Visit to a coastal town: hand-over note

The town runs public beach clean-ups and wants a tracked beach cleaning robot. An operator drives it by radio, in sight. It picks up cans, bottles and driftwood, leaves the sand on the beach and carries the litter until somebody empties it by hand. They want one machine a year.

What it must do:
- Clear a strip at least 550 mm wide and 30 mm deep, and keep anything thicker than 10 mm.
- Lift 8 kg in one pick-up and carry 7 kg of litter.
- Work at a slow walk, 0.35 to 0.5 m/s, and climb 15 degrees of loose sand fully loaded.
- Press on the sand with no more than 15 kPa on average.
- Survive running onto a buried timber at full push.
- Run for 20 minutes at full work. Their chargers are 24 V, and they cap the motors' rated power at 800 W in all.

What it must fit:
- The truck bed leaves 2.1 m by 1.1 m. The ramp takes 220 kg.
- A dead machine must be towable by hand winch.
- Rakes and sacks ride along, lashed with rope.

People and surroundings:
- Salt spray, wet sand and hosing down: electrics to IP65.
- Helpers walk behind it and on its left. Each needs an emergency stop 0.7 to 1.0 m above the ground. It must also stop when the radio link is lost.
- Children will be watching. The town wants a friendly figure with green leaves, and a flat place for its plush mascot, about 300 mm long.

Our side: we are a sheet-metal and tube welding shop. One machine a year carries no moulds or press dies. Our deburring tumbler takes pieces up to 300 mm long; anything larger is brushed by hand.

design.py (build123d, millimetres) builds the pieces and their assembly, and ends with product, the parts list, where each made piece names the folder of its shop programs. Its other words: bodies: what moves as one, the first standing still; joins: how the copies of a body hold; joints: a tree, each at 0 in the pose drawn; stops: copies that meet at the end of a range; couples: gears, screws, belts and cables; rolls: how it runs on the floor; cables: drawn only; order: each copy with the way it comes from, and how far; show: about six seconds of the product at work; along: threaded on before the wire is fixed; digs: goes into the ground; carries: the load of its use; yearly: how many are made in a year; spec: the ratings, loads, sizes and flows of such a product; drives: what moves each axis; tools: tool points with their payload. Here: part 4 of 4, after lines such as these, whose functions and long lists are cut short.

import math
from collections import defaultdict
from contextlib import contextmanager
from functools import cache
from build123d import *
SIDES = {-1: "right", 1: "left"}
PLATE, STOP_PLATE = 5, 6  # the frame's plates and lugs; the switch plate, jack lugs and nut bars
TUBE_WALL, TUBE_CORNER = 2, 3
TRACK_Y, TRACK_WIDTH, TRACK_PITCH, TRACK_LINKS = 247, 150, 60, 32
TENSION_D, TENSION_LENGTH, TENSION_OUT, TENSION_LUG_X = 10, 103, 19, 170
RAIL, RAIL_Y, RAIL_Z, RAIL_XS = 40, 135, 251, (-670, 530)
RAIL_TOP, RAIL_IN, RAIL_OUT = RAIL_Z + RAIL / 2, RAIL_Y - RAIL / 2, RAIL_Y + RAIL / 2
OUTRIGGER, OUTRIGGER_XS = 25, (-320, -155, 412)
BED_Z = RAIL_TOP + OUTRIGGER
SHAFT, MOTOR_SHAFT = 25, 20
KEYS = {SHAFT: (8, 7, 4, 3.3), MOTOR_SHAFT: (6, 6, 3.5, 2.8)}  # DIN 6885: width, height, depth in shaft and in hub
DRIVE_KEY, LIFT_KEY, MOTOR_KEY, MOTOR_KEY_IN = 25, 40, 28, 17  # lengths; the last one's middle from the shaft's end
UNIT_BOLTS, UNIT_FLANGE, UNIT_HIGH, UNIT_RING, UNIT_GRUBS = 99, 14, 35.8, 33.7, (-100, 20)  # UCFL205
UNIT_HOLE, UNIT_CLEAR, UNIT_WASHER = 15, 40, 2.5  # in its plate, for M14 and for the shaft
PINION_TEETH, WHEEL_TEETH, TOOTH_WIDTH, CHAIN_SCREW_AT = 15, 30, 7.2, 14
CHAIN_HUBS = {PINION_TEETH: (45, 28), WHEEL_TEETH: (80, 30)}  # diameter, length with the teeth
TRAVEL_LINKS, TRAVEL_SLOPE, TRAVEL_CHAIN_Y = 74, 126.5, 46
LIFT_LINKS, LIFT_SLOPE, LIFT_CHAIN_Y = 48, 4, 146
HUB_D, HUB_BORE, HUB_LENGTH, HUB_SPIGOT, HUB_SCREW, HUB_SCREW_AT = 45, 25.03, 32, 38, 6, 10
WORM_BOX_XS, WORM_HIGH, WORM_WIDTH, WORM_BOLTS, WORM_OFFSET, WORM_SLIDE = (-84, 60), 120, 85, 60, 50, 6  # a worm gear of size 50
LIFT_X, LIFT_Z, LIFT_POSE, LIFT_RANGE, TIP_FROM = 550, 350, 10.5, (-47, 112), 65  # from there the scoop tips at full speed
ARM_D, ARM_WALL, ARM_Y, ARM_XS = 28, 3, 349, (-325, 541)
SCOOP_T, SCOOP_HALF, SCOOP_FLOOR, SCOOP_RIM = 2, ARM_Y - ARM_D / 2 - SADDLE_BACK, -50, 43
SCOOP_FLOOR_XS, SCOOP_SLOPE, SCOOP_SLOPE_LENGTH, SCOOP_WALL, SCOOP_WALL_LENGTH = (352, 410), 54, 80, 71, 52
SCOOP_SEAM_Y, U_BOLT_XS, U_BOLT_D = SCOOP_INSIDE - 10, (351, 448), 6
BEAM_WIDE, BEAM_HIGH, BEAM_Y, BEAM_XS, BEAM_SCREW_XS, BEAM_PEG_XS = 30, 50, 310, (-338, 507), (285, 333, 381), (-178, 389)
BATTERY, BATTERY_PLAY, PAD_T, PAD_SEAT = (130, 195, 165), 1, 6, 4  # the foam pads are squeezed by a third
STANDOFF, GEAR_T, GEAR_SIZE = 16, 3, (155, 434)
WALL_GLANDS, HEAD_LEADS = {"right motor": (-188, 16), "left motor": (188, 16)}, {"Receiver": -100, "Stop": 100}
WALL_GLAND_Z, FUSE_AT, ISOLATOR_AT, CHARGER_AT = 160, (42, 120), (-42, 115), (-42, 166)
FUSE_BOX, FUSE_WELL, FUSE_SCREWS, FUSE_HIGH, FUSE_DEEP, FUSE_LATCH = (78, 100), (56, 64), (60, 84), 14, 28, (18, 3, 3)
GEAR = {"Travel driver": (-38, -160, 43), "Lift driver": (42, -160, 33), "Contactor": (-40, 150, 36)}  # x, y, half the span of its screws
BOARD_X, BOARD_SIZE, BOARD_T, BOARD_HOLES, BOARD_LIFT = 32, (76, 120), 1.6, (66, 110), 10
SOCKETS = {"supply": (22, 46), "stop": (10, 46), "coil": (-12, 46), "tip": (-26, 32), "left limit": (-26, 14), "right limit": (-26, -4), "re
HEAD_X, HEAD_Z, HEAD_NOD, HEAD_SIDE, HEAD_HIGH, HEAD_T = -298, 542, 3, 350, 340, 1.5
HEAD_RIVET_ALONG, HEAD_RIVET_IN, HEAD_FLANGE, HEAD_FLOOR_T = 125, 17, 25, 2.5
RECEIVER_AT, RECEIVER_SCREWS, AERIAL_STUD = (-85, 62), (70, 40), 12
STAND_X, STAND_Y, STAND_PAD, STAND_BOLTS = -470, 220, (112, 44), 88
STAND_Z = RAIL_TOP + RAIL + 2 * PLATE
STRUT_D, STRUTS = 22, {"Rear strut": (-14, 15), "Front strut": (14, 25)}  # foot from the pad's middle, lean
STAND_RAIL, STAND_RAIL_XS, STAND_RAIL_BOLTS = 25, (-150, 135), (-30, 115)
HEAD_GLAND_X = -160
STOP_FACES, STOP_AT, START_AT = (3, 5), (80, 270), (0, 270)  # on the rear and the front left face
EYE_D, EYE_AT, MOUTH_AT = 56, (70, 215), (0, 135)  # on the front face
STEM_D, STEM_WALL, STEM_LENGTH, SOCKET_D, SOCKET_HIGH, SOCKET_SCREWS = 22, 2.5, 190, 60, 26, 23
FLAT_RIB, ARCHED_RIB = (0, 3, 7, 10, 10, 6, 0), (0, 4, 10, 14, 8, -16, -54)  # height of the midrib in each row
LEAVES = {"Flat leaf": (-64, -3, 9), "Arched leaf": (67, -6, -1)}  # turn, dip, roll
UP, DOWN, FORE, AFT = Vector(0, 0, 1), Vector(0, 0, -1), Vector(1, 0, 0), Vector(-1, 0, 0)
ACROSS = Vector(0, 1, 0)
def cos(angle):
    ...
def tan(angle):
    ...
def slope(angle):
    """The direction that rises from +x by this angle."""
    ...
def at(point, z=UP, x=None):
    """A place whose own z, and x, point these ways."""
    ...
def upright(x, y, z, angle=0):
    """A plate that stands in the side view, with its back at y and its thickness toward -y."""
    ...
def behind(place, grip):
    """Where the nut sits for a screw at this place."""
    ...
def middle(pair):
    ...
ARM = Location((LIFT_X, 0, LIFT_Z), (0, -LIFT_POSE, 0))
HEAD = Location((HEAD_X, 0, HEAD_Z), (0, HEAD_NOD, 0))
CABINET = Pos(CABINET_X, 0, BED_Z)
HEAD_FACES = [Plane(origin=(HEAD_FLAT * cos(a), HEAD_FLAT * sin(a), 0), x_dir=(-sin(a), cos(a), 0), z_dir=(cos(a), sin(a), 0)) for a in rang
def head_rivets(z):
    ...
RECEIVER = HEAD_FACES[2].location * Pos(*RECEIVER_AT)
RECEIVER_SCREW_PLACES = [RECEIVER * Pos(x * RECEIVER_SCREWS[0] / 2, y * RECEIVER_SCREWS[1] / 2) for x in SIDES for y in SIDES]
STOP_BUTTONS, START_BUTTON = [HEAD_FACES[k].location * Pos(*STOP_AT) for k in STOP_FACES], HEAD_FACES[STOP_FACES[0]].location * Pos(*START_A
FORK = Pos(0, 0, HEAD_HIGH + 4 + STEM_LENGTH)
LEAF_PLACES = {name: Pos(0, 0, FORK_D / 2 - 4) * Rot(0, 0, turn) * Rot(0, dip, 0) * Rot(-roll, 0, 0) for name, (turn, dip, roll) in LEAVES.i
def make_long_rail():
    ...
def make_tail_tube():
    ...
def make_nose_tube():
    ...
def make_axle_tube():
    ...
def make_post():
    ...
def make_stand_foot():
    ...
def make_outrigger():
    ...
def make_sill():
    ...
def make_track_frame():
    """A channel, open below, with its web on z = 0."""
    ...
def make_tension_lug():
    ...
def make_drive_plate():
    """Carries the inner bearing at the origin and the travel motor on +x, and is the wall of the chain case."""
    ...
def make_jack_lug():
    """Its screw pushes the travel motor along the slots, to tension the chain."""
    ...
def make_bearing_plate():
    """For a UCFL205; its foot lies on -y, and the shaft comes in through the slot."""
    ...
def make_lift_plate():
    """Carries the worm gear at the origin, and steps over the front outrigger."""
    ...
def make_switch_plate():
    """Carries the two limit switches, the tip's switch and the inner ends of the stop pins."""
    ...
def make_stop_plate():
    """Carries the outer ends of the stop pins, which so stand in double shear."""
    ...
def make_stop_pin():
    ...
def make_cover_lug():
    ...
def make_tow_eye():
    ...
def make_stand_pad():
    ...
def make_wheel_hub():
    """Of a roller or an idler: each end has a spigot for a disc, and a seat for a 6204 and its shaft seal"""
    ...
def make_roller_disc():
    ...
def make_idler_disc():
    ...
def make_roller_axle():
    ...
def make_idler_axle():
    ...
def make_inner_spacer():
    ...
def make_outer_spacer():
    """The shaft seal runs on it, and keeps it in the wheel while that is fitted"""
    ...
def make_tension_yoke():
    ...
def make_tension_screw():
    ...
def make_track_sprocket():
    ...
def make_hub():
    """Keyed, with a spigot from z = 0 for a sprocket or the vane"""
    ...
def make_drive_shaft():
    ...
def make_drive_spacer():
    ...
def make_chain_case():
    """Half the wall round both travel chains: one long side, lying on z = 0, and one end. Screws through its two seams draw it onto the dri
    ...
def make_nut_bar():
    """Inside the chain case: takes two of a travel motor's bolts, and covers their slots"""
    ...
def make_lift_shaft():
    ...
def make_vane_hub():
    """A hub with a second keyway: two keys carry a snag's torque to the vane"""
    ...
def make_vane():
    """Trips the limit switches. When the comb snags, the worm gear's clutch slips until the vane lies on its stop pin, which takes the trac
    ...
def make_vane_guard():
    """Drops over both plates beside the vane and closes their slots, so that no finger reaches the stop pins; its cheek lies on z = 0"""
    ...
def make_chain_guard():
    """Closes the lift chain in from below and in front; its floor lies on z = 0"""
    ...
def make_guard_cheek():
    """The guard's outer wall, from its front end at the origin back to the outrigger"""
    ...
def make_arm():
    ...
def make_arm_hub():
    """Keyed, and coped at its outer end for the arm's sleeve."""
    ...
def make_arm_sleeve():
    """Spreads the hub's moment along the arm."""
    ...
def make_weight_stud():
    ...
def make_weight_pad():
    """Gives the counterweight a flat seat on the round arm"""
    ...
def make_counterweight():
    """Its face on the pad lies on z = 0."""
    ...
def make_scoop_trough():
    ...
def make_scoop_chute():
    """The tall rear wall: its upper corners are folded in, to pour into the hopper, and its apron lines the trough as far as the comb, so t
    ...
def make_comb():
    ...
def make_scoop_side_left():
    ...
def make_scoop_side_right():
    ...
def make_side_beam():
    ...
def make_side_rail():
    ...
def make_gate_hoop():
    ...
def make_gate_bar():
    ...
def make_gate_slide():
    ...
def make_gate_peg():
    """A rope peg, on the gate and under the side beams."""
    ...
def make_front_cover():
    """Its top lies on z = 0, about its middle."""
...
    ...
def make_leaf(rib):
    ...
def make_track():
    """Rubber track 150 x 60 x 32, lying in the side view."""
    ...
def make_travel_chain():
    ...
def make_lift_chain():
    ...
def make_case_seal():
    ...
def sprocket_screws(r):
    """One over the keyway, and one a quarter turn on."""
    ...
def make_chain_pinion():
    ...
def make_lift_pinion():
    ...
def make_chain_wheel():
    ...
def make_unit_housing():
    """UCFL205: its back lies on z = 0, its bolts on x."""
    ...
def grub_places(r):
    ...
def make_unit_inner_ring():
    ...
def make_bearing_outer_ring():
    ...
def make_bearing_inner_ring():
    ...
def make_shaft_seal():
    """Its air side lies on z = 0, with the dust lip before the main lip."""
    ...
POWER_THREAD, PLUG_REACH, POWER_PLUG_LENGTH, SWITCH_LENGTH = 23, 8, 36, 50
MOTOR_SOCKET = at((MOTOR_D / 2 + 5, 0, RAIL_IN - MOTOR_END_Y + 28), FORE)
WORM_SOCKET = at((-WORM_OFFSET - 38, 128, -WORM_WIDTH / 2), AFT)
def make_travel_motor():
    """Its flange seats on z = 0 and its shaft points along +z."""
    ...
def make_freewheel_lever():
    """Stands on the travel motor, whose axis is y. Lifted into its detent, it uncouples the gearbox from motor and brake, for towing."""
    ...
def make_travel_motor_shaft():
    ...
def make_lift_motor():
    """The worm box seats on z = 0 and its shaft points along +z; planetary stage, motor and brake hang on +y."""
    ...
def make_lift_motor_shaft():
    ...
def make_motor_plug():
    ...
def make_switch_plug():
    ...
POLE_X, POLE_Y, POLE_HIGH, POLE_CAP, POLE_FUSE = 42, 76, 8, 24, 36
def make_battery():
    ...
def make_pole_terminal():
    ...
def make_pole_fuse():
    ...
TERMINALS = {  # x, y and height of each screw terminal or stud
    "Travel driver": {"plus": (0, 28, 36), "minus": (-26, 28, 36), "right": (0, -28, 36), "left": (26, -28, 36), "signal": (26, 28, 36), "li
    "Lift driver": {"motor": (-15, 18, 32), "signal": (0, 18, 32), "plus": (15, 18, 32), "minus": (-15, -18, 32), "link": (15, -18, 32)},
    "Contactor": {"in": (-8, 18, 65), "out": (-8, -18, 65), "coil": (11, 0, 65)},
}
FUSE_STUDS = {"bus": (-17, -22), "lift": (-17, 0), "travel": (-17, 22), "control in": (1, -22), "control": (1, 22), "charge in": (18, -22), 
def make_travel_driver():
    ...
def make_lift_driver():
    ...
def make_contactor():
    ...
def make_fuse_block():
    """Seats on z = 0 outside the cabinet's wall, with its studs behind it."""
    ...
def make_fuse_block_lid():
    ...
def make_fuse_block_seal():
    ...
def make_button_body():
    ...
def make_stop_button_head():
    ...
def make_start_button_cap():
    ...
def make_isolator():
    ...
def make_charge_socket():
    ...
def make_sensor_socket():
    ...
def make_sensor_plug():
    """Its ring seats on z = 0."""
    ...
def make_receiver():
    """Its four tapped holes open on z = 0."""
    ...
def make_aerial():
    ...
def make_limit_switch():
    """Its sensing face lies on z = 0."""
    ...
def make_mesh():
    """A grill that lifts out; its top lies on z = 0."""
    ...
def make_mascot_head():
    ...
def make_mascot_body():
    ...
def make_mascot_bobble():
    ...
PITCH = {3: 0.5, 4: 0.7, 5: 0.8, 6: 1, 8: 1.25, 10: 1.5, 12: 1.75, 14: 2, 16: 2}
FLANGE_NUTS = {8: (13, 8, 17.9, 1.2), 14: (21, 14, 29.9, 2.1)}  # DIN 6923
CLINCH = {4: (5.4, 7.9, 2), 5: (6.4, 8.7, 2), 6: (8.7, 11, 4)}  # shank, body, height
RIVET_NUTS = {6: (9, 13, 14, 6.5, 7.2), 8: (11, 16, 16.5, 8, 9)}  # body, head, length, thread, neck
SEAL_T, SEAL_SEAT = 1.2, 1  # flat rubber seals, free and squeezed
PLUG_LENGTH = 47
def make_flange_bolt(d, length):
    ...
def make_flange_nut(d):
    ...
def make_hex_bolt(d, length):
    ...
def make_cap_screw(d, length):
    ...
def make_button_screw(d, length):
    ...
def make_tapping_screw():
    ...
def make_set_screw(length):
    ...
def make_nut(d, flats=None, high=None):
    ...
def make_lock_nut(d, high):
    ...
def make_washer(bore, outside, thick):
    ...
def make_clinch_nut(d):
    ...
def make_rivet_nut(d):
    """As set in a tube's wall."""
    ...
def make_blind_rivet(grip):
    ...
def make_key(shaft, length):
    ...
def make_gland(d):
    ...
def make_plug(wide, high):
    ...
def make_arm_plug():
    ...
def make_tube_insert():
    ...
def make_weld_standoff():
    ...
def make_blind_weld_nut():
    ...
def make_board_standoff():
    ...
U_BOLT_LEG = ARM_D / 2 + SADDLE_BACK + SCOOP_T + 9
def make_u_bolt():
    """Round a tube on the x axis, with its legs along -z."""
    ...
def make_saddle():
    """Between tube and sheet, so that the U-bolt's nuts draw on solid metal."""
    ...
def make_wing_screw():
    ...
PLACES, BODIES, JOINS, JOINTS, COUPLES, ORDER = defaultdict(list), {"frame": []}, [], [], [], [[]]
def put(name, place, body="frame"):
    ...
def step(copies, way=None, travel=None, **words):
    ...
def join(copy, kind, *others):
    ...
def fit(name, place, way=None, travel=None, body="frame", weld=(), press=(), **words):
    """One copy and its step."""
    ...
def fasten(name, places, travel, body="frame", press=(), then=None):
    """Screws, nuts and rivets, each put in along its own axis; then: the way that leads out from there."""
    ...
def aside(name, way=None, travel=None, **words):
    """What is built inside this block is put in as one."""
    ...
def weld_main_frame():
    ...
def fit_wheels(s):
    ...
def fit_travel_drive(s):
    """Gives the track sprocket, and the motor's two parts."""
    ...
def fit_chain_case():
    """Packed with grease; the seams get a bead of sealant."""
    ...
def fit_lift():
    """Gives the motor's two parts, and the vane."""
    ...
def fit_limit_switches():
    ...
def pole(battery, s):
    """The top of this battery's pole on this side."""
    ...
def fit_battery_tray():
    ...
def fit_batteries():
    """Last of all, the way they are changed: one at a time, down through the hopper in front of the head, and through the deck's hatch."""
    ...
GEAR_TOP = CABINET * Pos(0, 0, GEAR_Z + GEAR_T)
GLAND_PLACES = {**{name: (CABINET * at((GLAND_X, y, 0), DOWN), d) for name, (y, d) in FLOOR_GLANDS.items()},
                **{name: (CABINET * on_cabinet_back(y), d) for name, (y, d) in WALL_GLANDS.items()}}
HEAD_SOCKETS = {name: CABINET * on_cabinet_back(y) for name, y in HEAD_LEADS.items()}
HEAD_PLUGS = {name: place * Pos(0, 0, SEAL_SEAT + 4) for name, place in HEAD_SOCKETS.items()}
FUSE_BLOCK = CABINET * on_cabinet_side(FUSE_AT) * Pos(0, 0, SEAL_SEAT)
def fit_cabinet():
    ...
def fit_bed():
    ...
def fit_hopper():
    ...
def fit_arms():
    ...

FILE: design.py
def fit_head():
    """With its four bolts and two plugs undone, the head lifts off like a bonnet, and frees the cabinet's lid and the hopper."""
    up, top = Plane(HEAD).z_dir, HEAD * Pos(0, 0, HEAD_HIGH) * Rot(180, 0, 0)
    screws = [HEAD * Pos(0, 0, HEAD_HIGH + 4) * Rot(0, 0, a) * Pos(SOCKET_SCREWS, 0) for a in (0, 120, 240)]
    top_screws = [HEAD * spot for spot in head_rivets(HEAD_HIGH - HEAD_RIVET_IN)]
    with aside("head", UP, 300):
        floor = fit("Head floor", HEAD)
        fasten("Clinch nut M6", [HEAD * Pos(x, s * STAND_Y, HEAD_FLOOR_T) for x in STAND_RAIL_BOLTS for s in SIDES], 10, press=[floor])
        fasten("Gland M12", [HEAD * at((HEAD_GLAND_X, y, 0), DOWN) for y in HEAD_LEADS.values()], 12)
        fasten("Gland nut M12", [HEAD * Pos(HEAD_GLAND_X, y, HEAD_FLOOR_T) for y in HEAD_LEADS.values()], 12)
        for s in SIDES:
            with aside(f"{SIDES[s]} stand", -up, 30):
                pad = fit("Stand pad", Pos(STAND_X, s * STAND_Y, STAND_Z - PLATE))
                struts = [fit(name, Pos(STAND_X + foot, s * STAND_Y, STAND_Z) * Rot(0, lean, 0), slope(90 - lean), 20, weld=[pad]) for name, (foot, lean) in STRUTS.items()]
                fit("Stand rail", HEAD * Pos(middle(STAND_RAIL_XS), s * STAND_Y, -STAND_RAIL / 2), up, 20, weld=struts)
            fasten("Cap screw M6x10", [HEAD * at((x, s * STAND_Y, -TUBE_WALL), DOWN) for x in STAND_RAIL_BOLTS], 37)
        for name, face in (("Head wall right", HEAD_FACES[1]), ("Head wall left", HEAD_FACES[4])):
            fit(name, HEAD, Plane(HEAD * face.location).z_dir, 200)
        fasten("Rivet 4x8 white", [HEAD * rivet for rivet in head_rivets(HEAD_RIVET_IN)], 15)
        front = HEAD * HEAD_FACES[0].location
        for name, spot in [("Eye", (s * EYE_AT[0], EYE_AT[1])) for s in SIDES] + [("Mouth", MOUTH_AT)]:
            join(fit(name, front * Pos(*spot), Plane(front).z_dir, 20), "glue", "Head wall right-1")
        fit("Receiver", HEAD * RECEIVER * Pos(0, 0, -HEAD_T), up, 300)
        fasten("Screw M5x10 black", [HEAD * screw for screw in RECEIVER_SCREW_PLACES], 14)
        for name, knob, place in [("Stop button", "head", spot) for spot in STOP_BUTTONS] + [("Start button", "cap", START_BUTTON)]:
            fasten("Panel seal 22", [HEAD * place], 10)
            step([put(f"{name} {part}", HEAD * place * Pos(0, 0, SEAL_SEAT)) for part in ("body", knob)], Plane(HEAD * place).z_dir, 55)
            fasten("Panel nut M22", [HEAD * behind(place, HEAD_T)], 50)
        with aside("head top", up, 40):
            lid = fit("Head top", top)
            fasten("Clinch nut M4", [behind(screw, 4 + HEAD_T) for screw in screws], 10, press=[lid])
            fasten("Clinch nut M4", [behind(screw, 2 * HEAD_T) for screw in top_screws], 10, press=[lid])
            fasten("Aerial", [top * Rot(180, 0, 0)], 15)
            fasten("Aerial nut", [top * Pos(0, 0, HEAD_T)], 14)
        fasten("Screw M4x6 white", top_screws, 10)
    bolts = [at((STAND_X + a * STAND_BOLTS / 2, s * STAND_Y, STAND_Z - 2 * PLATE), DOWN) for a in SIDES for s in SIDES]
    for bolt in bolts:
        fasten("Bolt M8x20", [bolt], 22)
        fasten("Nut M8", [behind(bolt, 2 * PLATE)], 11)
    for name, y in HEAD_LEADS.items():
        fit(f"{name} plug", HEAD_PLUGS[name], path=[[-10, 0, 0], [0, 0, -60], [0, 3 * y, 0]])
    socket = fit("Stem socket", HEAD * Pos(0, 0, HEAD_HIGH), up, 120)
    fasten("Screw M4x10", screws, 14)
    stem = fit("Stem", HEAD * Pos(0, 0, HEAD_HIGH + 4), up, 120)
    fork = fit("Leaf fork", HEAD * FORK, up, 40)
    join(stem, "glue", socket, fork)
    for name, leaf in LEAF_PLACES.items():
        join(fit(name, HEAD * FORK * leaf, Plane(HEAD * FORK * leaf).x_dir, 40), "glue", fork)
    mascot = [put(f"Mascot {part}", HEAD * Pos(0, 0, HEAD_HIGH)) for part in ("body", "head", "bobble")]
    step(mascot, -ACROSS, 330)
    join(mascot[0], "glue", lid)  # hook-and-loop tape


weld_main_frame()
DRIVES, TRACKS = [], []
SPROCKETS = {s: fit_travel_drive(s) for s in SIDES}
WHEELS = {s: fit_wheels(s) for s in SIDES}
fit_chain_case()
fit_limit_switches()
LIFT_MOTOR, VANE = fit_lift()
fit_battery_tray()
fit_cabinet()
fit_bed()
fit_hopper()
fit_head()
for side, (track_sprocket, travel_motor) in SPROCKETS.items():
    TRACKS.append(fit("Track", upright(0, side * TRACK_Y, 0), in_place="wound"))
    COUPLES += [{"follows": body, "drive": f"{SIDES[side]} track", "between": [spool, track_sprocket], "belt": TRACKS[-1]} for body, spool in WHEELS[side].items()]
    DRIVES.append({"joint": f"{SIDES[side]} track", "by": travel_motor, "rated": 44, "peak": 88, "speed": 320, "brake": True})  # 23 N m x 2 x 0.96
COMB = fit_arms()
fit_batteries()
DRIVES.append({"joint": "lift", "by": LIFT_MOTOR, "rated": 120, "peak": 150, "speed": 15, "brake": True})  # 62 N m x 2 x 0.97; the driver's current limit sets the peak, and the clutch slips at 180 N m


def copies(name, piece):
    return [place * piece for place in PLACES[name]]


if __name__ == "__main__":
    assembly = Compound(children=[
        *copies("Long rail", make_long_rail()),  # Long rail
        *copies("Tail tube", make_tail_tube()),  # Tail tube
        *copies("Nose tube", make_nose_tube()),  # Nose tube
        *copies("Post", make_post()),  # Post
        *copies("Axle tube", make_axle_tube()),  # Axle tube
        *copies("Outrigger", make_outrigger()),  # Outrigger
        *copies("Track frame", make_track_frame()),  # Track frame
        *copies("Tension lug", make_tension_lug()),  # Tension lug
        *copies("Drive plate", make_drive_plate()),  # Drive plate
        *copies("Jack lug", make_jack_lug()),  # Jack lug
        *copies("Bearing plate", make_bearing_plate()),  # Bearing plate
        *copies("Sill", make_sill()),  # Sill
        *copies("Weld nut M8", make_nut(8, 14, 6.5)),  # Weld nut M8
        *copies("Cover lug", make_cover_lug()),  # Cover lug
        *copies("Tow eye", make_tow_eye()),  # Tow eye
        *copies("Stand foot", make_stand_foot()),  # Stand foot
        *copies("Stand pad", make_stand_pad()),  # Stand pad
        *copies("Lift plate", make_lift_plate()),  # Lift plate
        *copies("Switch plate", make_switch_plate()),  # Switch plate
        *copies("Stop plate", make_stop_plate()),  # Stop plate
        *copies("Stop pin", make_stop_pin()),  # Stop pin
        *copies("Rivet nut M6", make_rivet_nut(6)),  # Rivet nut M6
        *copies("Frame plug", make_plug(RAIL, RAIL)),  # Frame plug
        *copies("Outrigger plug", make_plug(OUTRIGGER, OUTRIGGER)),  # Outrigger plug
        *copies("Unit housing", make_unit_housing()),  # Unit housing
        *copies("Unit inner ring", make_unit_inner_ring()),  # Unit inner ring
        *copies("Washer M14", make_washer(15, 28, UNIT_WASHER)),  # Washer M14
        *copies("Bolt M14x40", make_hex_bolt(14, 40)),  # Bolt M14x40
        *copies("Nut M14", make_flange_nut(14)),  # Nut M14
        *copies("Drive spacer", make_drive_spacer()),  # Drive spacer
        *copies("Hub", make_hub()),  # Hub
        *copies("Track sprocket", make_track_sprocket()),  # Track sprocket
        *copies("Drive shaft", make_drive_shaft()),  # Drive shaft
        *copies("Key 8x7x25", make_key(SHAFT, DRIVE_KEY)),  # Key 8x7x25
        *copies("Set screw M6x5", make_set_screw(5)),  # Set screw M6x5
        *copies("Chain wheel", make_chain_wheel()),  # Chain wheel
        *copies("Set screw M6x8", make_set_screw(8)),  # Set screw M6x8
        *copies("End washer", make_washer(8.4, 40, 1.5)),  # End washer
        *copies("Bolt M8x16", make_flange_bolt(8, 16)),  # Bolt M8x16
        *copies("Travel motor", make_travel_motor()),  # Travel motor
        *copies("Travel motor shaft", make_travel_motor_shaft()),  # Travel motor shaft
        *copies("Freewheel lever", make_freewheel_lever()),  # Freewheel lever
        *copies("Nut bar", make_nut_bar()),  # Nut bar
        *copies("Bolt M8x25", make_flange_bolt(8, 25)),  # Bolt M8x25
        *copies("Motor plug", make_motor_plug()),  # Motor plug
        *copies("Key 6x6x28", make_key(MOTOR_SHAFT, MOTOR_KEY)),  # Key 6x6x28
        *copies("Chain pinion", make_chain_pinion()),  # Chain pinion
        *copies("Travel chain", make_travel_chain()),  # Travel chain
        *copies("Wheel hub", make_wheel_hub()),  # Wheel hub
        *copies("Roller disc", make_roller_disc()),  # Roller disc
        *copies("Bearing outer ring", make_bearing_outer_ring()),  # Bearing outer ring
        *copies("Bearing inner ring", make_bearing_inner_ring()),  # Bearing inner ring
        *copies("Shaft seal", make_shaft_seal()),  # Shaft seal
        *copies("Outer spacer", make_outer_spacer()),  # Outer spacer
        *copies("Inner spacer", make_inner_spacer()),  # Inner spacer
        *copies("Roller axle", make_roller_axle()),  # Roller axle
        *copies("Washer M16", make_washer(17, 30, 3)),  # Washer M16
        *copies("Lock nut M16", make_lock_nut(16, 19.6)),  # Lock nut M16
        *copies("Idler disc", make_idler_disc()),  # Idler disc
        *copies("Tension yoke", make_tension_yoke()),  # Tension yoke
        *copies("Tension screw", make_tension_screw()),  # Tension screw
        *copies("Tension nut", make_nut(TENSION_D)),  # Tension nut
        *copies("Idler axle", make_idler_axle()),  # Idler axle
        *copies("Case seal", make_case_seal()),  # Case seal
        *copies("Chain case", make_chain_case()),  # Chain case
        *copies("Clinch nut M5", make_clinch_nut(5)),  # Clinch nut M5
        *copies("Screw M5x12", make_button_screw(5, 12)),  # Screw M5x12
        *copies("Limit switch", make_limit_switch()),  # Limit switch
        *copies("Switch nut", make_nut(12, 17, 4)),  # Switch nut
        *copies("Switch plug", make_switch_plug()),  # Switch plug
        *copies("Lift shaft", make_lift_shaft()),  # Lift shaft
        *copies("Key 8x7x40", make_key(SHAFT, LIFT_KEY)),  # Key 8x7x40
        *copies("Vane hub", make_vane_hub()),  # Vane hub
        *copies("Vane", make_vane()),  # Vane
        *copies("Lift motor", make_lift_motor()),  # Lift motor
        *copies("Lift motor shaft", make_lift_motor_shaft()),  # Lift motor shaft
        *copies("Lift pinion", make_lift_pinion()),  # Lift pinion
        *copies("Lift chain", make_lift_chain()),  # Lift chain
        *copies("Chain guard", make_chain_guard()),  # Chain guard
        *copies("Guard cheek", make_guard_cheek()),  # Guard cheek
        *copies("Vane guard", make_vane_guard()),  # Vane guard
        *copies("Bolt M6x10", make_flange_bolt(6, 10)),  # Bolt M6x10
        *copies("Battery strap", make_battery_strap()),  # Battery strap
        *copies("Battery pad", make_battery_pad()),  # Battery pad
        *copies("Bolt M6x20", make_flange_bolt(6, 20)),  # Bolt M6x20
        *copies("Battery tray", make_battery_tray()),  # Battery tray
        *copies("Battery", make_battery()),  # Battery
        *copies("Pole fuse", make_pole_fuse()),  # Pole fuse
        *copies("Pole terminal", make_pole_terminal()),  # Pole terminal
        *copies("Cabinet wrap", make_cabinet_wrap()),  # Cabinet wrap
        *copies("Cabinet floor", make_cabinet_floor()),  # Cabinet floor
        *copies("Blind weld nut", make_blind_weld_nut()),  # Blind weld nut
        *copies("Weld standoff", make_weld_standoff()),  # Weld standoff
        *copies("Cabinet rim", make_cabinet_rim()),  # Cabinet rim
        *copies("Panel seal 12", make_washer(12, 15, SEAL_T)),  # Panel seal 12
        *copies("Gland M12", make_gland(12)),  # Gland M12
        *copies("Gland nut M12", make_nut(12, 15, 5)),  # Gland nut M12
        *copies("Panel seal 16", make_washer(16, 19, SEAL_T)),  # Panel seal 16
        *copies("Gland M16", make_gland(16)),  # Gland M16
        *copies("Gland nut M16", make_nut(16, 22, 5)),  # Gland nut M16
        *copies("Receiver socket", make_sensor_socket()),  # Receiver socket
        *copies("Stop socket", make_sensor_socket()),  # Stop socket
        *copies("Gear plate", make_gear_plate()),  # Gear plate
        *copies("Travel driver", make_travel_driver()),  # Travel driver
        *copies("Screw M4x8", make_button_screw(4, 8)),  # Screw M4x8
        *copies("Lift driver", make_lift_driver()),  # Lift driver
        *copies("Contactor", make_contactor()),  # Contactor
        *copies("Fuse block", make_fuse_block()),  # Fuse block
        *copies("Fuse block lid", make_fuse_block_lid()),  # Fuse block lid
        *copies("Fuse block seal", make_fuse_block_seal()),  # Fuse block seal
        *copies("Board standoff", make_board_standoff()),  # Board standoff
        *copies("Control board", make_control_board()),  # Control board
        *copies("Screw M3x6", make_button_screw(3, 6)),  # Screw M3x6
        *copies("Panel seal 22", make_washer(22, 29, SEAL_T)),  # Panel seal 22
        *copies("Charge socket", make_charge_socket()),  # Charge socket
        *copies("Panel nut M22", make_nut(22, 27, 6)),  # Panel nut M22
        *copies("Stop button body", make_button_body()),  # Stop button body
        *copies("Stop button head", make_stop_button_head()),  # Stop button head
        *copies("Start button body", make_button_body()),  # Start button body
        *copies("Start button cap", make_start_button_cap()),  # Start button cap
        *copies("Isolator", make_isolator()),  # Isolator
        *copies("Cap screw M6x10", make_cap_screw(6, 10)),  # Cap screw M6x10
        *copies("Cabinet gasket", make_cabinet_gasket()),  # Cabinet gasket
        *copies("Cabinet lid", make_cabinet_lid()),  # Cabinet lid
        *copies("Lid frame", make_lid_frame()),  # Lid frame
        *copies("Deck", make_deck()),  # Deck
        *copies("Deck hatch", make_deck_hatch()),  # Deck hatch
        *copies("Front cover", make_front_cover()),  # Front cover
        *copies("Inner baffle", make_inner_baffle()),  # Inner baffle
        *copies("Outer baffle", make_outer_baffle()),  # Outer baffle
        *copies("Lip bracket", make_lip_bracket()),  # Lip bracket
        *copies("Gate bar", make_gate_bar()),  # Gate bar
        *copies("Gate hoop", make_gate_hoop()),  # Gate hoop
        *copies("Gate slide", make_gate_slide()),  # Gate slide
        *copies("Gate peg", make_gate_peg()),  # Gate peg
        *copies("Wing screw", make_wing_screw()),  # Wing screw
        *copies("Side beam", make_side_beam()),  # Side beam
        *copies("Rivet nut M8", make_rivet_nut(8)),  # Rivet nut M8
        *copies("Beam plug", make_plug(BEAM_WIDE, BEAM_HIGH)),  # Beam plug
        *copies("Beam screw", make_tapping_screw()),  # Beam screw
        *copies("Side rail", make_side_rail()),  # Side rail
        *copies("Tube insert", make_tube_insert()),  # Tube insert
        *copies("Cap screw M8x20", make_cap_screw(8, 20)),  # Cap screw M8x20
        *copies("Hopper post", make_hopper_post()),  # Hopper post
        *copies("Mesh ledge", make_mesh_ledge()),  # Mesh ledge
        *copies("Clinch nut M4", make_clinch_nut(4)),  # Clinch nut M4
        *copies("Hopper flap", make_hopper_flap()),  # Hopper flap
        *copies("Hopper bracket", make_hopper_bracket()),  # Hopper bracket
        *copies("Rivet 4x8", make_blind_rivet(4)),  # Rivet 4x8
        *copies("Hopper front wall", make_hopper_front_wall()),  # Hopper front wall
        *copies("Hopper rear wall", make_hopper_rear_wall()),  # Hopper rear wall
        *copies("Bolt M6x100", make_hex_bolt(6, 100)),  # Bolt M6x100
        *copies("Mesh", make_mesh()),  # Mesh
        *copies("Hopper lip", make_hopper_lip()),  # Hopper lip
        *copies("Head floor", make_head_floor()),  # Head floor
        *copies("Clinch nut M6", make_clinch_nut(6)),  # Clinch nut M6
        *copies("Rear strut", make_rear_strut()),  # Rear strut
        *copies("Front strut", make_front_strut()),  # Front strut
        *copies("Stand rail", make_stand_rail()),  # Stand rail
        *copies("Head wall right", make_head_wall_right()),  # Head wall right
        *copies("Head wall left", make_head_wall_left()),  # Head wall left
        *copies("Eye", make_eye()),  # Eye
        *copies("Mouth", make_mouth()),  # Mouth
        *copies("Rivet 4x8 white", make_blind_rivet(4)),  # Rivet 4x8 white
        *copies("Receiver", make_receiver()),  # Receiver
        *copies("Screw M5x10 black", make_button_screw(5, 10)),  # Screw M5x10 black
        *copies("Head top", make_head_top()),  # Head top
        *copies("Aerial", make_aerial()),  # Aerial
        *copies("Aerial nut", make_nut(6)),  # Aerial nut
        *copies("Screw M4x6 white", make_button_screw(4, 6)),  # Screw M4x6 white
        *copies("Bolt M8x20", make_flange_bolt(8, 20)),  # Bolt M8x20
        *copies("Nut M8", make_flange_nut(8)),  # Nut M8
        *copies("Receiver plug", make_sensor_plug()),  # Receiver plug
        *copies("Stop plug", make_sensor_plug()),  # Stop plug
        *copies("Stem socket", make_stem_socket()),  # Stem socket
        *copies("Screw M4x10", make_button_screw(4, 10)),  # Screw M4x10
        *copies("Stem", make_stem()),  # Stem
        *copies("Leaf fork", make_leaf_fork()),  # Leaf fork
        *copies("Flat leaf", make_leaf(FLAT_RIB)),  # Flat leaf
        *copies("Arched leaf", make_leaf(ARCHED_RIB)),  # Arched leaf
        *copies("Mascot body", make_mascot_body()),  # Mascot body
        *copies("Mascot head", make_mascot_head()),  # Mascot head
        *copies("Mascot bobble", make_mascot_bobble()),  # Mascot bobble
        *copies("Track", make_track()),  # Track
        *copies("Arm hub", make_arm_hub()),  # Arm hub
        *copies("Arm sleeve", make_arm_sleeve()),  # Arm sleeve
        *copies("Arm", make_arm()),  # Arm
        *copies("Weight stud", make_weight_stud()),  # Weight stud
        *copies("Weight pad", make_weight_pad()),  # Weight pad
        *copies("Arm plug", make_arm_plug()),  # Arm plug
        *copies("Counterweight", make_counterweight()),  # Counterweight
        *copies("Lock nut M8", make_lock_nut(8, 9.2)),  # Lock nut M8
        *copies("Saddle", make_saddle()),  # Saddle
        *copies("Scoop trough", make_scoop_trough()),  # Scoop trough
        *copies("Scoop side right", make_scoop_side_right()),  # Scoop side right
        *copies("Scoop side left", make_scoop_side_left()),  # Scoop side left
        *copies("Rivet 4x10", make_blind_rivet(6)),  # Rivet 4x10
        *copies("Comb", make_comb()),  # Comb
        *copies("Screw M6x16", make_button_screw(6, 16)),  # Screw M6x16
        *copies("Lock nut M6", make_lock_nut(6, 7)),  # Lock nut M6
        *copies("Screw M5x14", make_button_screw(5, 14)),  # Screw M5x14
        *copies("Lock nut M5", make_lock_nut(5, 6.2)),  # Lock nut M5
        *copies("Scoop chute", make_scoop_chute()),  # Scoop chute
        *copies("U-bolt", make_u_bolt()),  # U-bolt
    ])


# ---------------------------------------------------------------- product
BLACK, BLUE, WHITE, GREY, GREEN = "#1d1c1c paint", "#1c36a6 paint", "white paint", "#a9abb2 paint", "#109a58 paint"
STEEL, SHEET, ALUMINIUM = "mild steel S235", "steel DC01", "aluminium 5052-H32"
MADE = [  # material, finish, pieces
    (STEEL, BLACK, ["Long rail", "Tail tube", "Axle tube", "Post", "Stand foot", "Outrigger", "Sill", "Track frame", "Tension lug", "Drive plate", "Bearing plate",
                    "Cover lug", "Tow eye", "Stand pad", "Rear strut", "Front strut", "Stand rail", "Hopper post"]),
    ("structural steel S355", BLACK, ["Nose tube", "Wheel hub", "Roller disc", "Idler disc", "Track sprocket", "Hub", "Vane hub", "Vane", "Lift plate", "Switch plate", "Stop plate", "Stop pin", "Jack lug"]),
    ("structural steel S355", BLUE, ["Arm", "Arm hub", "Arm sleeve"]),
    ("structural steel S355", "zinc steel", ["Nut bar"]),
    ("stainless steel 303", "stainless steel", ["Outer spacer"]),
    (STEEL, "zinc steel", ["Tension yoke", "Tension screw", "Inner spacer", "Drive spacer"]),
    ("steel C45", "zinc steel", ["Roller axle", "Idler axle", "Drive shaft"]),
    ("alloy steel 42CrMo4", "zinc steel", ["Lift shaft"]),
    (SHEET, BLACK, ["Chain case", "Chain guard", "Guard cheek", "Vane guard", "Battery tray", "Battery strap"]),
    (ALUMINIUM, BLACK, ["Deck", "Deck hatch", "Eye", "Mouth"]),
    (STEEL, BLUE, ["Weight stud", "Weight pad", "Side beam", "Gate hoop", "Gate bar", "Gate slide", "Gate peg", "Cabinet rim"]),
    (SHEET, BLUE, ["Front cover", "Inner baffle", "Outer baffle", "Lip bracket", "Cabinet wrap", "Cabinet floor", "Cabinet lid", "Lid frame"]),
    (STEEL, GREY, ["Side rail"]),
    (SHEET, "zinc steel", ["Hopper bracket"]),
    ("aluminium 6061-T6", "#cfced4 paint", ["Counterweight"]),
    (ALUMINIUM, "aluminium", ["Scoop trough", "Scoop chute", "Scoop side left", "Scoop side right", "Hopper lip", "Gear plate"]),
    (ALUMINIUM, WHITE, ["Hopper flap", "Mesh ledge", "Head wall right", "Head wall left", "Head floor", "Head top"]),
    ("wear steel 450 HB", BLACK, ["Comb"]),
    ("PC", "clear", ["Hopper rear wall", "Hopper front wall"]),
    ("foam", "black foam", ["Cabinet gasket", "Battery pad"]),  # closed-cell EPDM, self-adhesive
    ("FR4", "green", ["Control board"]),
    ("PVC", "#3f8a66 plastic", ["Stem"]),
    ("PA12", "white plastic", ["Stem socket"]),
    ("PA12", GREEN, ["Leaf fork", *LEAVES]),
]


def thread(male, d, start, end, pitch=None):
    return {"male": male, "d": d, "pitch": pitch or PITCH[d], "from": list(start), "to": list(end)}


def along_z(male, d, start, end, pitch=None, spots=((0, 0),)):
    return [thread(male, d, (*spot, start), (*spot, end), pitch) for spot in spots]


def corners(wide, high):
    return [(x * wide / 2, y * high / 2) for x in SIDES for y in SIDES]


def unit(name, material, finish, grams, threads=None, **words):
    return {"bought": name, "material": material, "finish": finish, "grams": grams, **({"threads": threads} if threads else {}), **words}


def flange_bolt(d, length, grams):
    return unit(f"hex flange bolt M{d} x {length}, class 8.8, zinc plated, DIN 6921", "steel, class 8.8", "zinc steel", grams, along_z(True, d, -2 * PITCH[d], -length))


def flange_nut(d, grams):
    return unit(f"serrated flange nut M{d}, class 8, zinc plated, DIN 6923", "steel, class 8", "zinc steel", grams, along_z(False, d, 0, FLANGE_NUTS[d][1]))


def rivet_nut(d, grams):
    return unit(f"blind rivet nut M{d}, flat head, sheet 0.5-3, steel", "zinc steel", "zinc steel", grams, along_z(False, d, RIVET_NUTS[d][3] - RIVET_NUTS[d][2], -RIVET_NUTS[d][2]), set=True)


def sprocket_unit(teeth, bore, grams):
    screws = [thread(False, HUB_SCREW, a.position, b.position) for a, b in zip(sprocket_screws(CHAIN_HUBS[teeth][0] / 2), sprocket_screws(bore / 2 + KEYS[bore][3]))]
    return unit(f"sprocket 08B-1, {teeth} teeth, bore {bore}, keyway {KEYS[bore][0]}", "steel C45", "steel", grams, screws)


def power_thread(place):
    return [thread(True, POWER_THREAD, place.position, (place * Pos(0, 0, PLUG_REACH)).position, 1)]


TRAVEL_MOTOR = "DC gear motor 24 V 350 W 3000 rpm, planetary gearbox 28:1, 23 N m, spring brake, freewheel lever, IP65"
WORM_MOTOR = "DC worm gear motor 24 V 100 W 3000 rpm, planetary stage 10:1, self-locking worm 60:1 of size 50, 62 N m, slip clutch set to 90 N m, spring brake, IP65"
UCFL, STOP_BUTTON, MASCOT = "sealed two-bolt flange bearing UCFL205 for a 25 mm shaft", "latching mushroom stop button 22 mm, NC, 24 V 3 A, potted, IP65 front and back", "plush mascot toy"
START_BUTTON_UNIT = "flush start button 22 mm, momentary, NO, 24 V 3 A, potted, IP65 front and back"
FUSE_UNIT = "panel fuse box 32 V, IP66, opened from outside: fuses 80 A, 15 A, 7.5 A and 2 A"
BOUGHT = {  # a screw without a lock nut or serrated nut is set with medium thread locker
    "Track": unit("endless rubber track 150 x 60 x 32, with steel cords and cores", "rubber NR", "black rubber", 6800),
    "Travel motor": unit(TRAVEL_MOTOR, "steel", "#6f7780 paint", 5200, power_thread(MOTOR_SOCKET)),
    "Travel motor shaft": unit(TRAVEL_MOTOR, "steel C45", "bright steel", 160),
    "Freewheel lever": unit(TRAVEL_MOTOR, "steel", "#4f86b8 paint", 90),
    "Lift motor": unit(WORM_MOTOR, "aluminium", "#6f7780 paint", 6200, along_z(False, 8, 0, -14, spots=corners(WORM_BOLTS, WORM_BOLTS)) + power_thread(WORM_SOCKET)),
    "Lift motor shaft": unit(WORM_MOTOR, "steel C45", "bright steel", 270),
    "Motor plug": unit("keyed power plug M23, 2 poles 40 A and 2 poles 5 A, IP67", "zinc and PA6", "nickel", 60, along_z(False, POWER_THREAD, 0, PLUG_REACH, 1)),
    "Travel chain": unit(f"roller chain 08B-1, simplex, {TRAVEL_LINKS} pitches", "steel", "grey steel", 655),
    "Lift chain": unit(f"roller chain 08B-1, simplex, {LIFT_LINKS} pitches", "steel", "grey steel", 425),
    "Chain pinion": sprocket_unit(PINION_TEETH, MOTOR_SHAFT, 341),
    "Lift pinion": sprocket_unit(PINION_TEETH, SHAFT, 300),
    "Chain wheel": sprocket_unit(WHEEL_TEETH, SHAFT, 1385),
    "Case seal": unit("self-adhesive closed-cell EPDM foam strip 5 x 3", "foam", "black foam", 3),
    "Shaft seal": unit("rotary shaft seal 30 x 47 x 7, type AS, nbr", "rubber", "black rubber", 15.8),
    "Unit housing": unit(UCFL, "cast iron", BLACK, 535),
    "Unit inner ring": unit(UCFL, "bearing steel 100Cr6", "bright steel", 86, [thread(False, HUB_SCREW, a.position, b.position) for a, b in zip(grub_places(UNIT_RING / 2), grub_places(SHAFT / 2))]),
    "Bearing outer ring": {"bought": "BEARING 6204"},  # 2RS
    "Bearing inner ring": {"bought": "BEARING 6204"},
    "Battery": unit("sealed lead-acid battery 12 V 33 Ah", "ABS", "dark grey plastic", 10200, along_z(False, 6, BATTERY[2] + POLE_HIGH, BATTERY[2] + POLE_HIGH - 10, spots=[(POLE_X, s * POLE_Y) for s in SIDES])),
    "Pole terminal": unit("battery cable lug with M6 screw and insulating boot", "tinned copper and PVC", "black rubber", 22, along_z(True, 6, 0, -8)),
    "Pole fuse": unit("battery terminal fuse 100 A with M6 screw and insulating cover", "tinned copper and PA6", "red plastic", 60, along_z(True, 6, 0, -8)),
    "Travel driver": unit("two-channel motor driver 24 V 2 x 30 A, 60 A peak, with current limit and brake outputs", "aluminium", "black plastic", 190),
    "Lift driver": unit("motor driver 24 V 15 A, with current limit and brake output", "aluminium", "black plastic", 80),
    "Contactor": unit("contactor 125 A, coil 24 V 5 W, auxiliary contacts 1 NO + 1 NC", "PBT", "black plastic", 280),
    "Fuse block": unit(FUSE_UNIT, "PA6", "black plastic", 190, along_z(False, 4, 0, 8, spots=corners(*FUSE_SCREWS))),
    "Fuse block lid": unit(FUSE_UNIT, "PC", "dark grey plastic", 30),
    "Fuse block seal": unit(FUSE_UNIT, "rubber NBR", "black rubber", 6),
    "Isolator": unit("battery isolator switch 125 A, 22 mm panel hole, IP65, with a key that comes out only at off", "PA6", "red plastic", 110, along_z(True, 22, -0.5, -40, 1.5)),
    "Charge socket": unit("charging socket 2 pole 24 V 5 A, 22 mm panel hole, IP67", "PA6", "black plastic", 16, along_z(True, 22, -0.5, -14, 1.5)),
    "Stop button body": unit(STOP_BUTTON, "PA6", "black plastic", 42, along_z(True, 22, -0.5, -47, 1.5)),
    "Stop button head": unit(STOP_BUTTON, "PA6", "red plastic", 14),
    "Start button body": unit(START_BUTTON_UNIT, "PA6", "black plastic", 31, along_z(True, 22, -0.5, -47, 1.5)),
    "Start button cap": unit(START_BUTTON_UNIT, "PC", "green plastic", 2.5),
    **{f"Panel seal {d}": unit(f"flat rubber washer {d} x {outside} x {SEAL_T}", "rubber NBR", "black rubber", grams) for d, outside, grams in ((12, 15, 0.1), (16, 19, 0.1), (22, 29, 0.4))},
    **{f"{name} socket": unit(f"sealed sensor socket M12, key {code}, 5 poles, for a 16 mm panel hole, IP67", "brass", "nickel", 21, along_z(True, 16, 0, -15, 1.5) + along_z(False, 12, 4, -4.5, 1))
       for name, code in zip(HEAD_LEADS, "AB")},
    **{f"{name} plug": unit(f"sealed sensor plug M12, key {code}, 5 poles, straight, IP67", "brass and PA6", "black plastic", 23, along_z(True, 12, 0, -8, 1)) for name, code in zip(HEAD_LEADS, "AB")},
    "Switch plug": unit("moulded sensor lead plug M12, key A, 3 contacts, straight, IP67", "brass and TPU", "black plastic", 15, along_z(False, 12, 0, PLUG_REACH, 1)),
    "Panel nut M22": unit("panel nut M22 x 1.5", "PA6", "grey plastic", 4, along_z(False, 22, 0, 6, 1.5)),
    "Receiver": unit("radio receiver 2.4 GHz, 6 channels, 5 V, with fail-safe, IP65 case", "ABS", "black plastic", 90, along_z(False, 5, 0, -12, spots=corners(*RECEIVER_SCREWS))),
    "Aerial": unit("rod aerial 2.4 GHz with an M6 bulkhead connector", "brass and TPU", "black plastic", 12, along_z(True, 6, 0, -AERIAL_STUD)),
    "Aerial nut": {"bought": "ISO4032 M6"},
    "Limit switch": unit("inductive proximity switch M12, 4 mm, 24 V, NPN open collector, NC, with M12 connector, IP67", "brass", "chrome", 25, along_z(True, 12, -0.5, -SWITCH_LENGTH, 1)),
    "Switch nut": unit("panel nut M12 x 1", "brass", "chrome", 4, along_z(False, 12, 0, 4, 1)),
    "Mesh": unit("welded wire grill in a flat frame, 1 mm wire, 5 mm gaps, on two carrier wires", "stainless steel 304", "stainless steel", 570),
    "Mascot body": unit(MASCOT, "fabric", "#1436b4 fabric", 60),
    "Mascot head": unit(MASCOT, "fabric", "#dfe6f2 fabric", 50),
    "Mascot bobble": unit(MASCOT, "fabric", "#b4dc50 fabric", 1),
    "Gland M12": {"bought": "GLAND M12"},
    "Gland M16": {"bought": "GLAND M16"},
    "Gland nut M12": unit("gland locknut M12 x 1.5", "PA6", "light grey", 1, along_z(False, 12, 0, 5, 1.5)),
    "Gland nut M16": unit("gland locknut M16 x 1.5", "PA6", "light grey", 1.5, along_z(False, 16, 0, 5, 1.5)),
    "Frame plug": unit("tube end plug for tube 40 x 40 x 2", "LDPE", "black plastic", 6),
    "Outrigger plug": unit("tube end plug for tube 25 x 25 x 2", "LDPE", "#1c36a6 plastic", 3),
    "Beam plug": unit("tube end plug for tube 50 x 30 x 2", "LDPE", "#1c36a6 plastic", 6),
    "Arm plug": unit("tube end plug for round tube 28 x 3", "LDPE", "black plastic", 3),
    "Tube insert": unit("weld-in tube insert M8 for round tube 25 x 2", "mild steel S235", GREY, 45, along_z(False, 8, 0, 22)),
    "U-bolt": unit("U-bolt M6 for 28 mm tube", "zinc steel", BLUE, 24, along_z(True, 6, -U_BOLT_LEG, -8, spots=[(0, s * (ARM_D + U_BOLT_D) / 2) for s in SIDES])),
    "Saddle": unit("saddle for U-bolt M6 and 28 mm tube", "zinc steel", BLUE, 30),
    "Wing screw": unit("wing screw M8 x 20, DIN 316, zinc steel", "malleable iron and steel 4.6", "zinc steel", 27, along_z(True, 8, -20, 0)),
    "Weld nut M8": unit("hexagon weld nut M8, DIN 929", "mild steel S235", BLACK, 5, along_z(False, 8, 0, 6.5)),
    **{f"Key {size}": unit(f"parallel key DIN6885 A {size.replace('x', ' x ')}, steel C45", "steel C45", "bright steel", grams) for size, grams in (("8x7x25", 10.2), ("8x7x40", 16.8), ("6x6x28", 7.5))},
    "End washer": unit("large or penny washer M8, 40 x 1.5, zinc steel", "zinc steel", "zinc steel", 14),
    "Rivet 4x8": unit("blind rivet 4 x 8, dome, aluminium, grip 3 to 5", "aluminium AlMg3.5", "aluminium", 0.7, set=True),
    "Rivet 4x10": unit("blind rivet 4 x 10, dome, aluminium, grip 5 to 6.5", "aluminium AlMg3.5", "aluminium", 0.8, set=True),

    "Rivet 4x8 white": unit("blind rivet 4 x 8, dome, aluminium, grip 3 to 5, white", "aluminium AlMg3.5", WHITE, 0.7, set=True),
    "Board standoff": unit("brass hexagon spacer M3 x 10 with a 6 mm stud", "brass", "brass", 2.2, along_z(True, 3, 0, -6) + along_z(False, 3, BOARD_LIFT, BOARD_LIFT - 6)),
    "Weld standoff": unit(f"weld stud with internal thread M4, 6 x {STANDOFF}, ISO 13918 type IT", "mild steel S235", BLUE, 3.1, along_z(False, 4, STANDOFF, STANDOFF - 6)),
    "Blind weld nut": unit("round blind weld nut M6, 12 x 12", "mild steel S235", BLUE, 8.5, along_z(False, 6, 0, 9)),
    "Rivet nut M6": rivet_nut(6, 4.3),
    "Rivet nut M8": rivet_nut(8, 6.7),
    **{f"Bolt M{d}x{length}": flange_bolt(d, length, grams) for d, length, grams in ((6, 10, 7), (6, 20, 9), (8, 16, 16), (8, 20, 17), (8, 25, 19))},
    **{f"Nut M{d}": flange_nut(d, grams) for d, grams in ((8, 7.9), (14, 34.8))},
    **{f"Screw {size}": {"bought": f"ISO7380 {size}", "finish": "stainless steel"} for size in ("M3x6", "M4x8", "M4x10", "M5x12", "M5x14", "M6x16")},
    **{f"Cap screw {size}": {"bought": f"ISO4762 {size}", "finish": "stainless steel"} for size in ("M6x10", "M8x20")},
    **{f"Bolt {size}": {"bought": f"ISO4017 {size}"} for size in ("M6x100", "M14x40")},
    **{f"Lock nut M{d}": {"bought": f"ISO7040 M{d}"} for d in (5, 6, 8, 16)},
    **{f"Clinch nut M{d}": {"bought": f"CLINCH M{d}"} for d in CLINCH},
    "Screw M5x10 black": {"bought": "ISO7380 M5x10", "finish": "blackened steel"},
    "Screw M4x6 white": {"bought": "ISO7380 M4x6", "finish": WHITE},
    "Beam screw": {"bought": "TAPPING 4.2x9.5"},
    **{f"Set screw {size}": {"bought": f"ISO4026 {size}"} for size in ("M6x5", "M6x8")},
    "Tension nut": {"bought": "ISO4032 M10"},
    **{f"Washer M{d}": {"bought": f"ISO7089 M{d}"} for d in (14, 16)},
}


def cable(d, colour, *corners):
    """Straight runs between these corners, bent at 3.3 diameters."""
    corners = [Vector(corner) for corner in corners]
    ways = [(b - a).normalized() for a, b in zip(corners, corners[1:])]
    through = [(corners[0], ways[0])]
    for corner, a, b in zip(corners[1:], ways, ways[1:]):
        r, half = 3.3 * d, a.get_angle(b) / 2
        through += [(corner - a * r * tan(half), a), (corner + (b - a).normalized() * r * (1 / cos(half) - 1), (a + b).normalized()), (corner + b * r * tan(half), b)]
    return {"d": d, "finish": f"{colour} rubber", "through": [["frame", list(point), list(way)] for point, way in through + [(corners[-1], ways[-1])]]}


def rise(point, high):
    """A terminal, and the corner over it at this height above the cabinet's floor."""
    return [point, Vector(point.X, point.Y, BED_Z + high)]


def terminal(name, which, high):
    return rise((GEAR_TOP * Pos(*GEAR[name][:2]) * Pos(*TERMINALS[name][which])).position, high)


def socket(which, high):
    return rise((GEAR_TOP * Pos(BOARD_X, 0, BOARD_LIFT + BOARD_T) * Pos(*SOCKETS[which])).position, high)


def through_floor(which, high):
    """The corners before, under and over a gland in the cabinet's floor."""
    gland = GLAND_PLACES[which][0].position
    return [Vector(gland.X + 70, gland.Y, LOOM_Z), *rise(Vector(gland.X, gland.Y, LOOM_Z - 32), high)]


def along_rail(which, y, z, high):
    """Between the batteries and a rail, then across to a gland in the cabinet's floor, and up through it."""
    gland = GLAND_PLACES[which][0].position
    return [Vector(140, y, z), Vector(gland.X, y, z), *rise(Vector(gland.X, gland.Y, z), high)]


def on_axis(place, *zs):
    return [(place * Pos(0, 0, z)).position for z in zs]


def through_wall(which, outside, inside):
    return on_axis(GLAND_PLACES[which][0], outside, -inside)


def behind_panel(spot, depth, run, aside=0):
    return on_axis(CABINET * on_cabinet_side(spot) * Pos(aside, 0, SEAL_SEAT), -depth, -depth - run)


def fuse(which, run):
    return on_axis(FUSE_BLOCK * Pos(*FUSE_STUDS[which]), -FUSE_DEEP, -FUSE_DEEP - run)


def fuse_high(which):
    return FUSE_AT[1] - FUSE_STUDS[which][1]


def in_cabinet(*point):
    return (CABINET * Pos(*point)).position


def lug(battery, s, out):
    """Where the lead leaves this pole's boot."""
    return pole(battery, s) + UP * LUG_UP + out


def motor_lead(s):
    plug, bow = on_axis(PLACES["Motor plug"][s > 0], POWER_PLUG_LENGTH, POWER_PLUG_LENGTH + 34)
    return [plug, bow, bow + slope(TRAVEL_SLOPE - 90) * 58 - ACROSS * s * 8, through_wall(f"{SIDES[s]} motor", 150, 0)[0]]


def limit_lead(k, x, z, out=20):
    plug, bow = on_axis(PLACES["Switch plug"][k], PLUG_LENGTH, PLUG_LENGTH + out)
    return [plug, bow, Vector(x, bow.Y, bow.Z), Vector(x, bow.Y, z)]


def in_head(*point):
    return (HEAD * Pos(*point)).position


def on_receiver(x, depth):
    return (HEAD * RECEIVER * Pos(x, 0, -HEAD_T - 28 - depth)).position


def behind_button(place, aside, run):
    return on_axis(HEAD * place * Pos(aside, 0, SEAL_SEAT), -47, -47 - run)


def head_lead(name, high):
    """From this height in the head, down through its gland to its plug."""
    return [in_head(HEAD_GLAND_X, HEAD_LEADS[name], z) for z in (high, -94)] + on_axis(HEAD_PLUGS[name], PLUG_LENGTH)


LUG_UP = 4
LOOM_Z = pole(0, 1).Z + LUG_UP  # the leads under the deck are tied to the rails and to the rear battery strap
LANE_Y = RAIL_IN - 6
WORM_LEAD = on_axis(PLACES["Motor plug"][2], POWER_PLUG_LENGTH, POWER_PLUG_LENGTH + 40)
# Supply
#   24 V power, 85 A at all limits together, by 16 mm2: two 12 V 33 Ah batteries in series, 100 A fuse on the pole, isolator and contactor of 125 A;
#     then, in the fuse box on the cabinet's outside, 80 A to the travel driver (77 A at most) and 15 A to the lift driver (8 A at most)
#   24 V control, 2 A: from the isolator through its own fuse to the control board, the limit switches, the buttons and the contactor's coil
#   Charging, 5 A: from the socket through a 7.5 A fuse to the battery's side of the isolator
#   5 V, 0.5 A: the board's converter, for its controller and the receiver
# Travel motors, 19 A each and limited to 38 A, and their brakes, 0.4 A: the travel driver's two channels and brake outputs, by 2 x 4 + 2 x 0.5 mm2
# Lift motor, 6 A and limited to 7.5 A, and its brake, 0.3 A: the lift driver and its brake output, by 2 x 1.5 + 2 x 0.75 mm2
# Limit switches and receiver: inputs of the board, which commands both drivers; from the third switch, at 65 degrees, it runs the tip at full speed up to 112, but only while the stick is held
# Board plugs: JST XH on the 24 V leads (supply 2, limit switches 3, buttons 4, contactor 5 poles), JST PH on the 5 V leads (travel driver 3, lift driver 4, receiver 5)
# Stop buttons: both in series with the coil, so that either cuts both drivers and all three brakes close
# Start button: picks the contactor up, which then holds itself by its NO contact; releasing a stop, or the radio's return, starts nothing
# The board reads the stop loop and the contactor's NC contact, and enables the coil only with that contact closed and the sticks centred
CABLES = [
    cable(8, "black", lug(0, -1, FORE * POLE_CAP / 2), lug(1, -1, AFT * POLE_CAP / 2)),
    cable(8, "red", lug(1, 1, -ACROSS * POLE_FUSE), lug(1, 1, -ACROSS * 68), *through_floor("plus", ISOLATOR_AT[1]), in_cabinet(-22, 85, ISOLATOR_AT[1]), *behind_panel(ISOLATOR_AT, 40, 70, 6)[::-1]),
    cable(8, "black", lug(0, 1, AFT * POLE_CAP / 2), lug(0, 1, AFT * 40), *through_floor("minus", 134), *terminal("Travel driver", "minus", 134)[::-1]),
    cable(8, "red", *behind_panel(ISOLATOR_AT, 40, 33, -6), terminal("Contactor", "in", 0)[0]),
    cable(8, "red", *terminal("Contactor", "out", fuse_high("bus")), *fuse("bus", 60)[::-1]),
    cable(8, "red", *fuse("travel", 70), *terminal("Travel driver", "plus", fuse_high("travel"))[::-1]),
    cable(4, "red", *fuse("lift", 50), *terminal("Lift driver", "plus", fuse_high("lift"))[::-1]),
    cable(4, "black", *terminal("Travel driver", "link", 70), *terminal("Lift driver", "minus", 70)[::-1]),
    cable(3, "red", *[p + AFT * 4 - ACROSS * 3 for p in terminal("Contactor", "in", 156)], *fuse("control in", 30)[::-1]),
    cable(3, "red", *fuse("control", 40), *socket("supply", fuse_high("control"))[::-1]),
    cable(3, "black", *terminal("Lift driver", "link", 64), in_cabinet(72, -140, 64), *[p + FORE * 3 for p in socket("supply", 64)[::-1]]),
    cable(3, "red", *behind_panel(CHARGER_AT, 14, 32, 3), *fuse("charge in", 18)[::-1]),
    cable(3, "red", *fuse("charge", 16), *[p - UP * 7 for p in behind_panel(ISOLATOR_AT, 40, 14, 5)[::-1]]),
    cable(3, "black", *behind_panel(CHARGER_AT, 14, 60, -3), in_cabinet(74, 120, CHARGER_AT[1]), *[p - ACROSS * 3 for p in terminal("Lift driver", "link", CHARGER_AT[1])[::-1]]),
    cable(5, "grey", *terminal("Contactor", "coil", 106), *socket("coil", 106)[::-1]),
    cable(4, "grey", *socket("travel", 70), *terminal("Travel driver", "signal", 70)[::-1]),
    cable(4, "grey", *socket("lift", 66), *terminal("Lift driver", "signal", 66)[::-1]),
    cable(10, "black", *motor_lead(-1), *terminal("Travel driver", "right", WALL_GLAND_Z)[::-1]),
    cable(10, "black", *motor_lead(1), through_wall("left motor", 0, 48)[1], *terminal("Travel driver", "left", WALL_GLAND_Z)[::-1]),
    cable(7, "black", *WORM_LEAD, *along_rail("lift", LANE_Y, 218, 90), *terminal("Lift driver", "motor", 90)[::-1]),
    cable(4, "grey", *limit_lead(0, 470, 246), *along_rail("right limit", -LANE_Y, 246, 50), *socket("right limit", 50)[::-1]),
    cable(4, "grey", *limit_lead(1, 490, 238), *along_rail("left limit", -LANE_Y, 238, 62), *socket("left limit", 62)[::-1]),
    cable(4, "grey", *limit_lead(2, 497, 230, 36), *along_rail("tip", -LANE_Y, 230, 74), *socket("tip", 74)[::-1]),
    cable(5, "grey", on_receiver(-15, 0), on_receiver(-15, 40), *head_lead("Receiver", RECEIVER_AT[1])),
    cable(5, "grey", *behind_button(START_BUTTON, -5, 50), *head_lead("Stop", START_AT[1])),
    cable(4, "grey", *behind_button(START_BUTTON, 5, 24), *behind_button(STOP_BUTTONS[0], -5, 24)[::-1]),
    cable(4, "grey", *behind_button(STOP_BUTTONS[0], 5, 60), *behind_button(STOP_BUTTONS[1], 0, 60)[::-1]),
    *[cable(5, "grey", *on_axis(place, SEAL_SEAT - 15, -50), *socket(name.lower(), 146)[::-1]) for name, place in HEAD_SOCKETS.items()],
    cable(2, "black", on_receiver(15, 0), on_receiver(15, 40), in_head(0, 0, HEAD_HIGH - 120), in_head(0, 0, HEAD_HIGH - AERIAL_STUD)),  # coaxial
]

product = {
    "name": "Tracked beach cleaning robot",
    "yearly": 1,
    "pieces": {**{name: {"folder": name.lower().replace(" ", "_"), "material": material, "finish": finish} for material, finish, names in MADE for name in names}, **BOUGHT},
    "bodies": BODIES,
    "joins": JOINS,
    "joints": JOINTS,
    "couples": COUPLES,
    "drives": DRIVES,
    "stops": [{"joint": "lift", "at": end - LIFT_POSE, "between": [VANE, f"Stop pin-{k + 1}"]} for k, end in enumerate(LIFT_RANGE)],
    "rolls": {"along": [1, 0, 0], "wheels": [[f"{SIDES[s]} track", SPROCKETS[s][0]] for s in SIDES]},
    "tools": [{"on": COMB, "at": list((ARM * Pos(SCOOP_FLOOR_XS[1], 0, SCOOP_FLOOR)).position), "payload_kg": 8}],
    "carries": [{"on": ["Mesh-1"], "newtons": 70}, {"on": [COMB], "newtons": 80}, {"on": ["Hopper lip-1"], "newtons": 80}],
    "digs": [COMB, "Scoop trough-1", "Scoop side left-1", "Scoop side right-1"],
    "cables": CABLES,
    "order": ORDER[0],
    "show": [
        {"move": {"lift": -48}, "seconds": 1},
        {"move": {"roll": 400}, "seconds": 1.5},
        {"move": {"lift": 0}, "seconds": 1},
        {"move": {"lift": LIFT_RANGE[1] - LIFT_POSE}, "seconds": 1.5},
        {"move": {"lift": 0, "roll": 0}, "seconds": 1.5},
    ],
    "spec": {
        "grams": 183000,
        "volts": 24,
        "watts": 800,
        "ip": 65,
        "loads": [{"joint": "lift", "newton_metres": 150}, {"on": COMB, "newtons": 1150, "way": list(-slope(LIFT_POSE - LIFT_RANGE[0]))}],  # the drive's peak; the tracks' push on a snag
    },
}
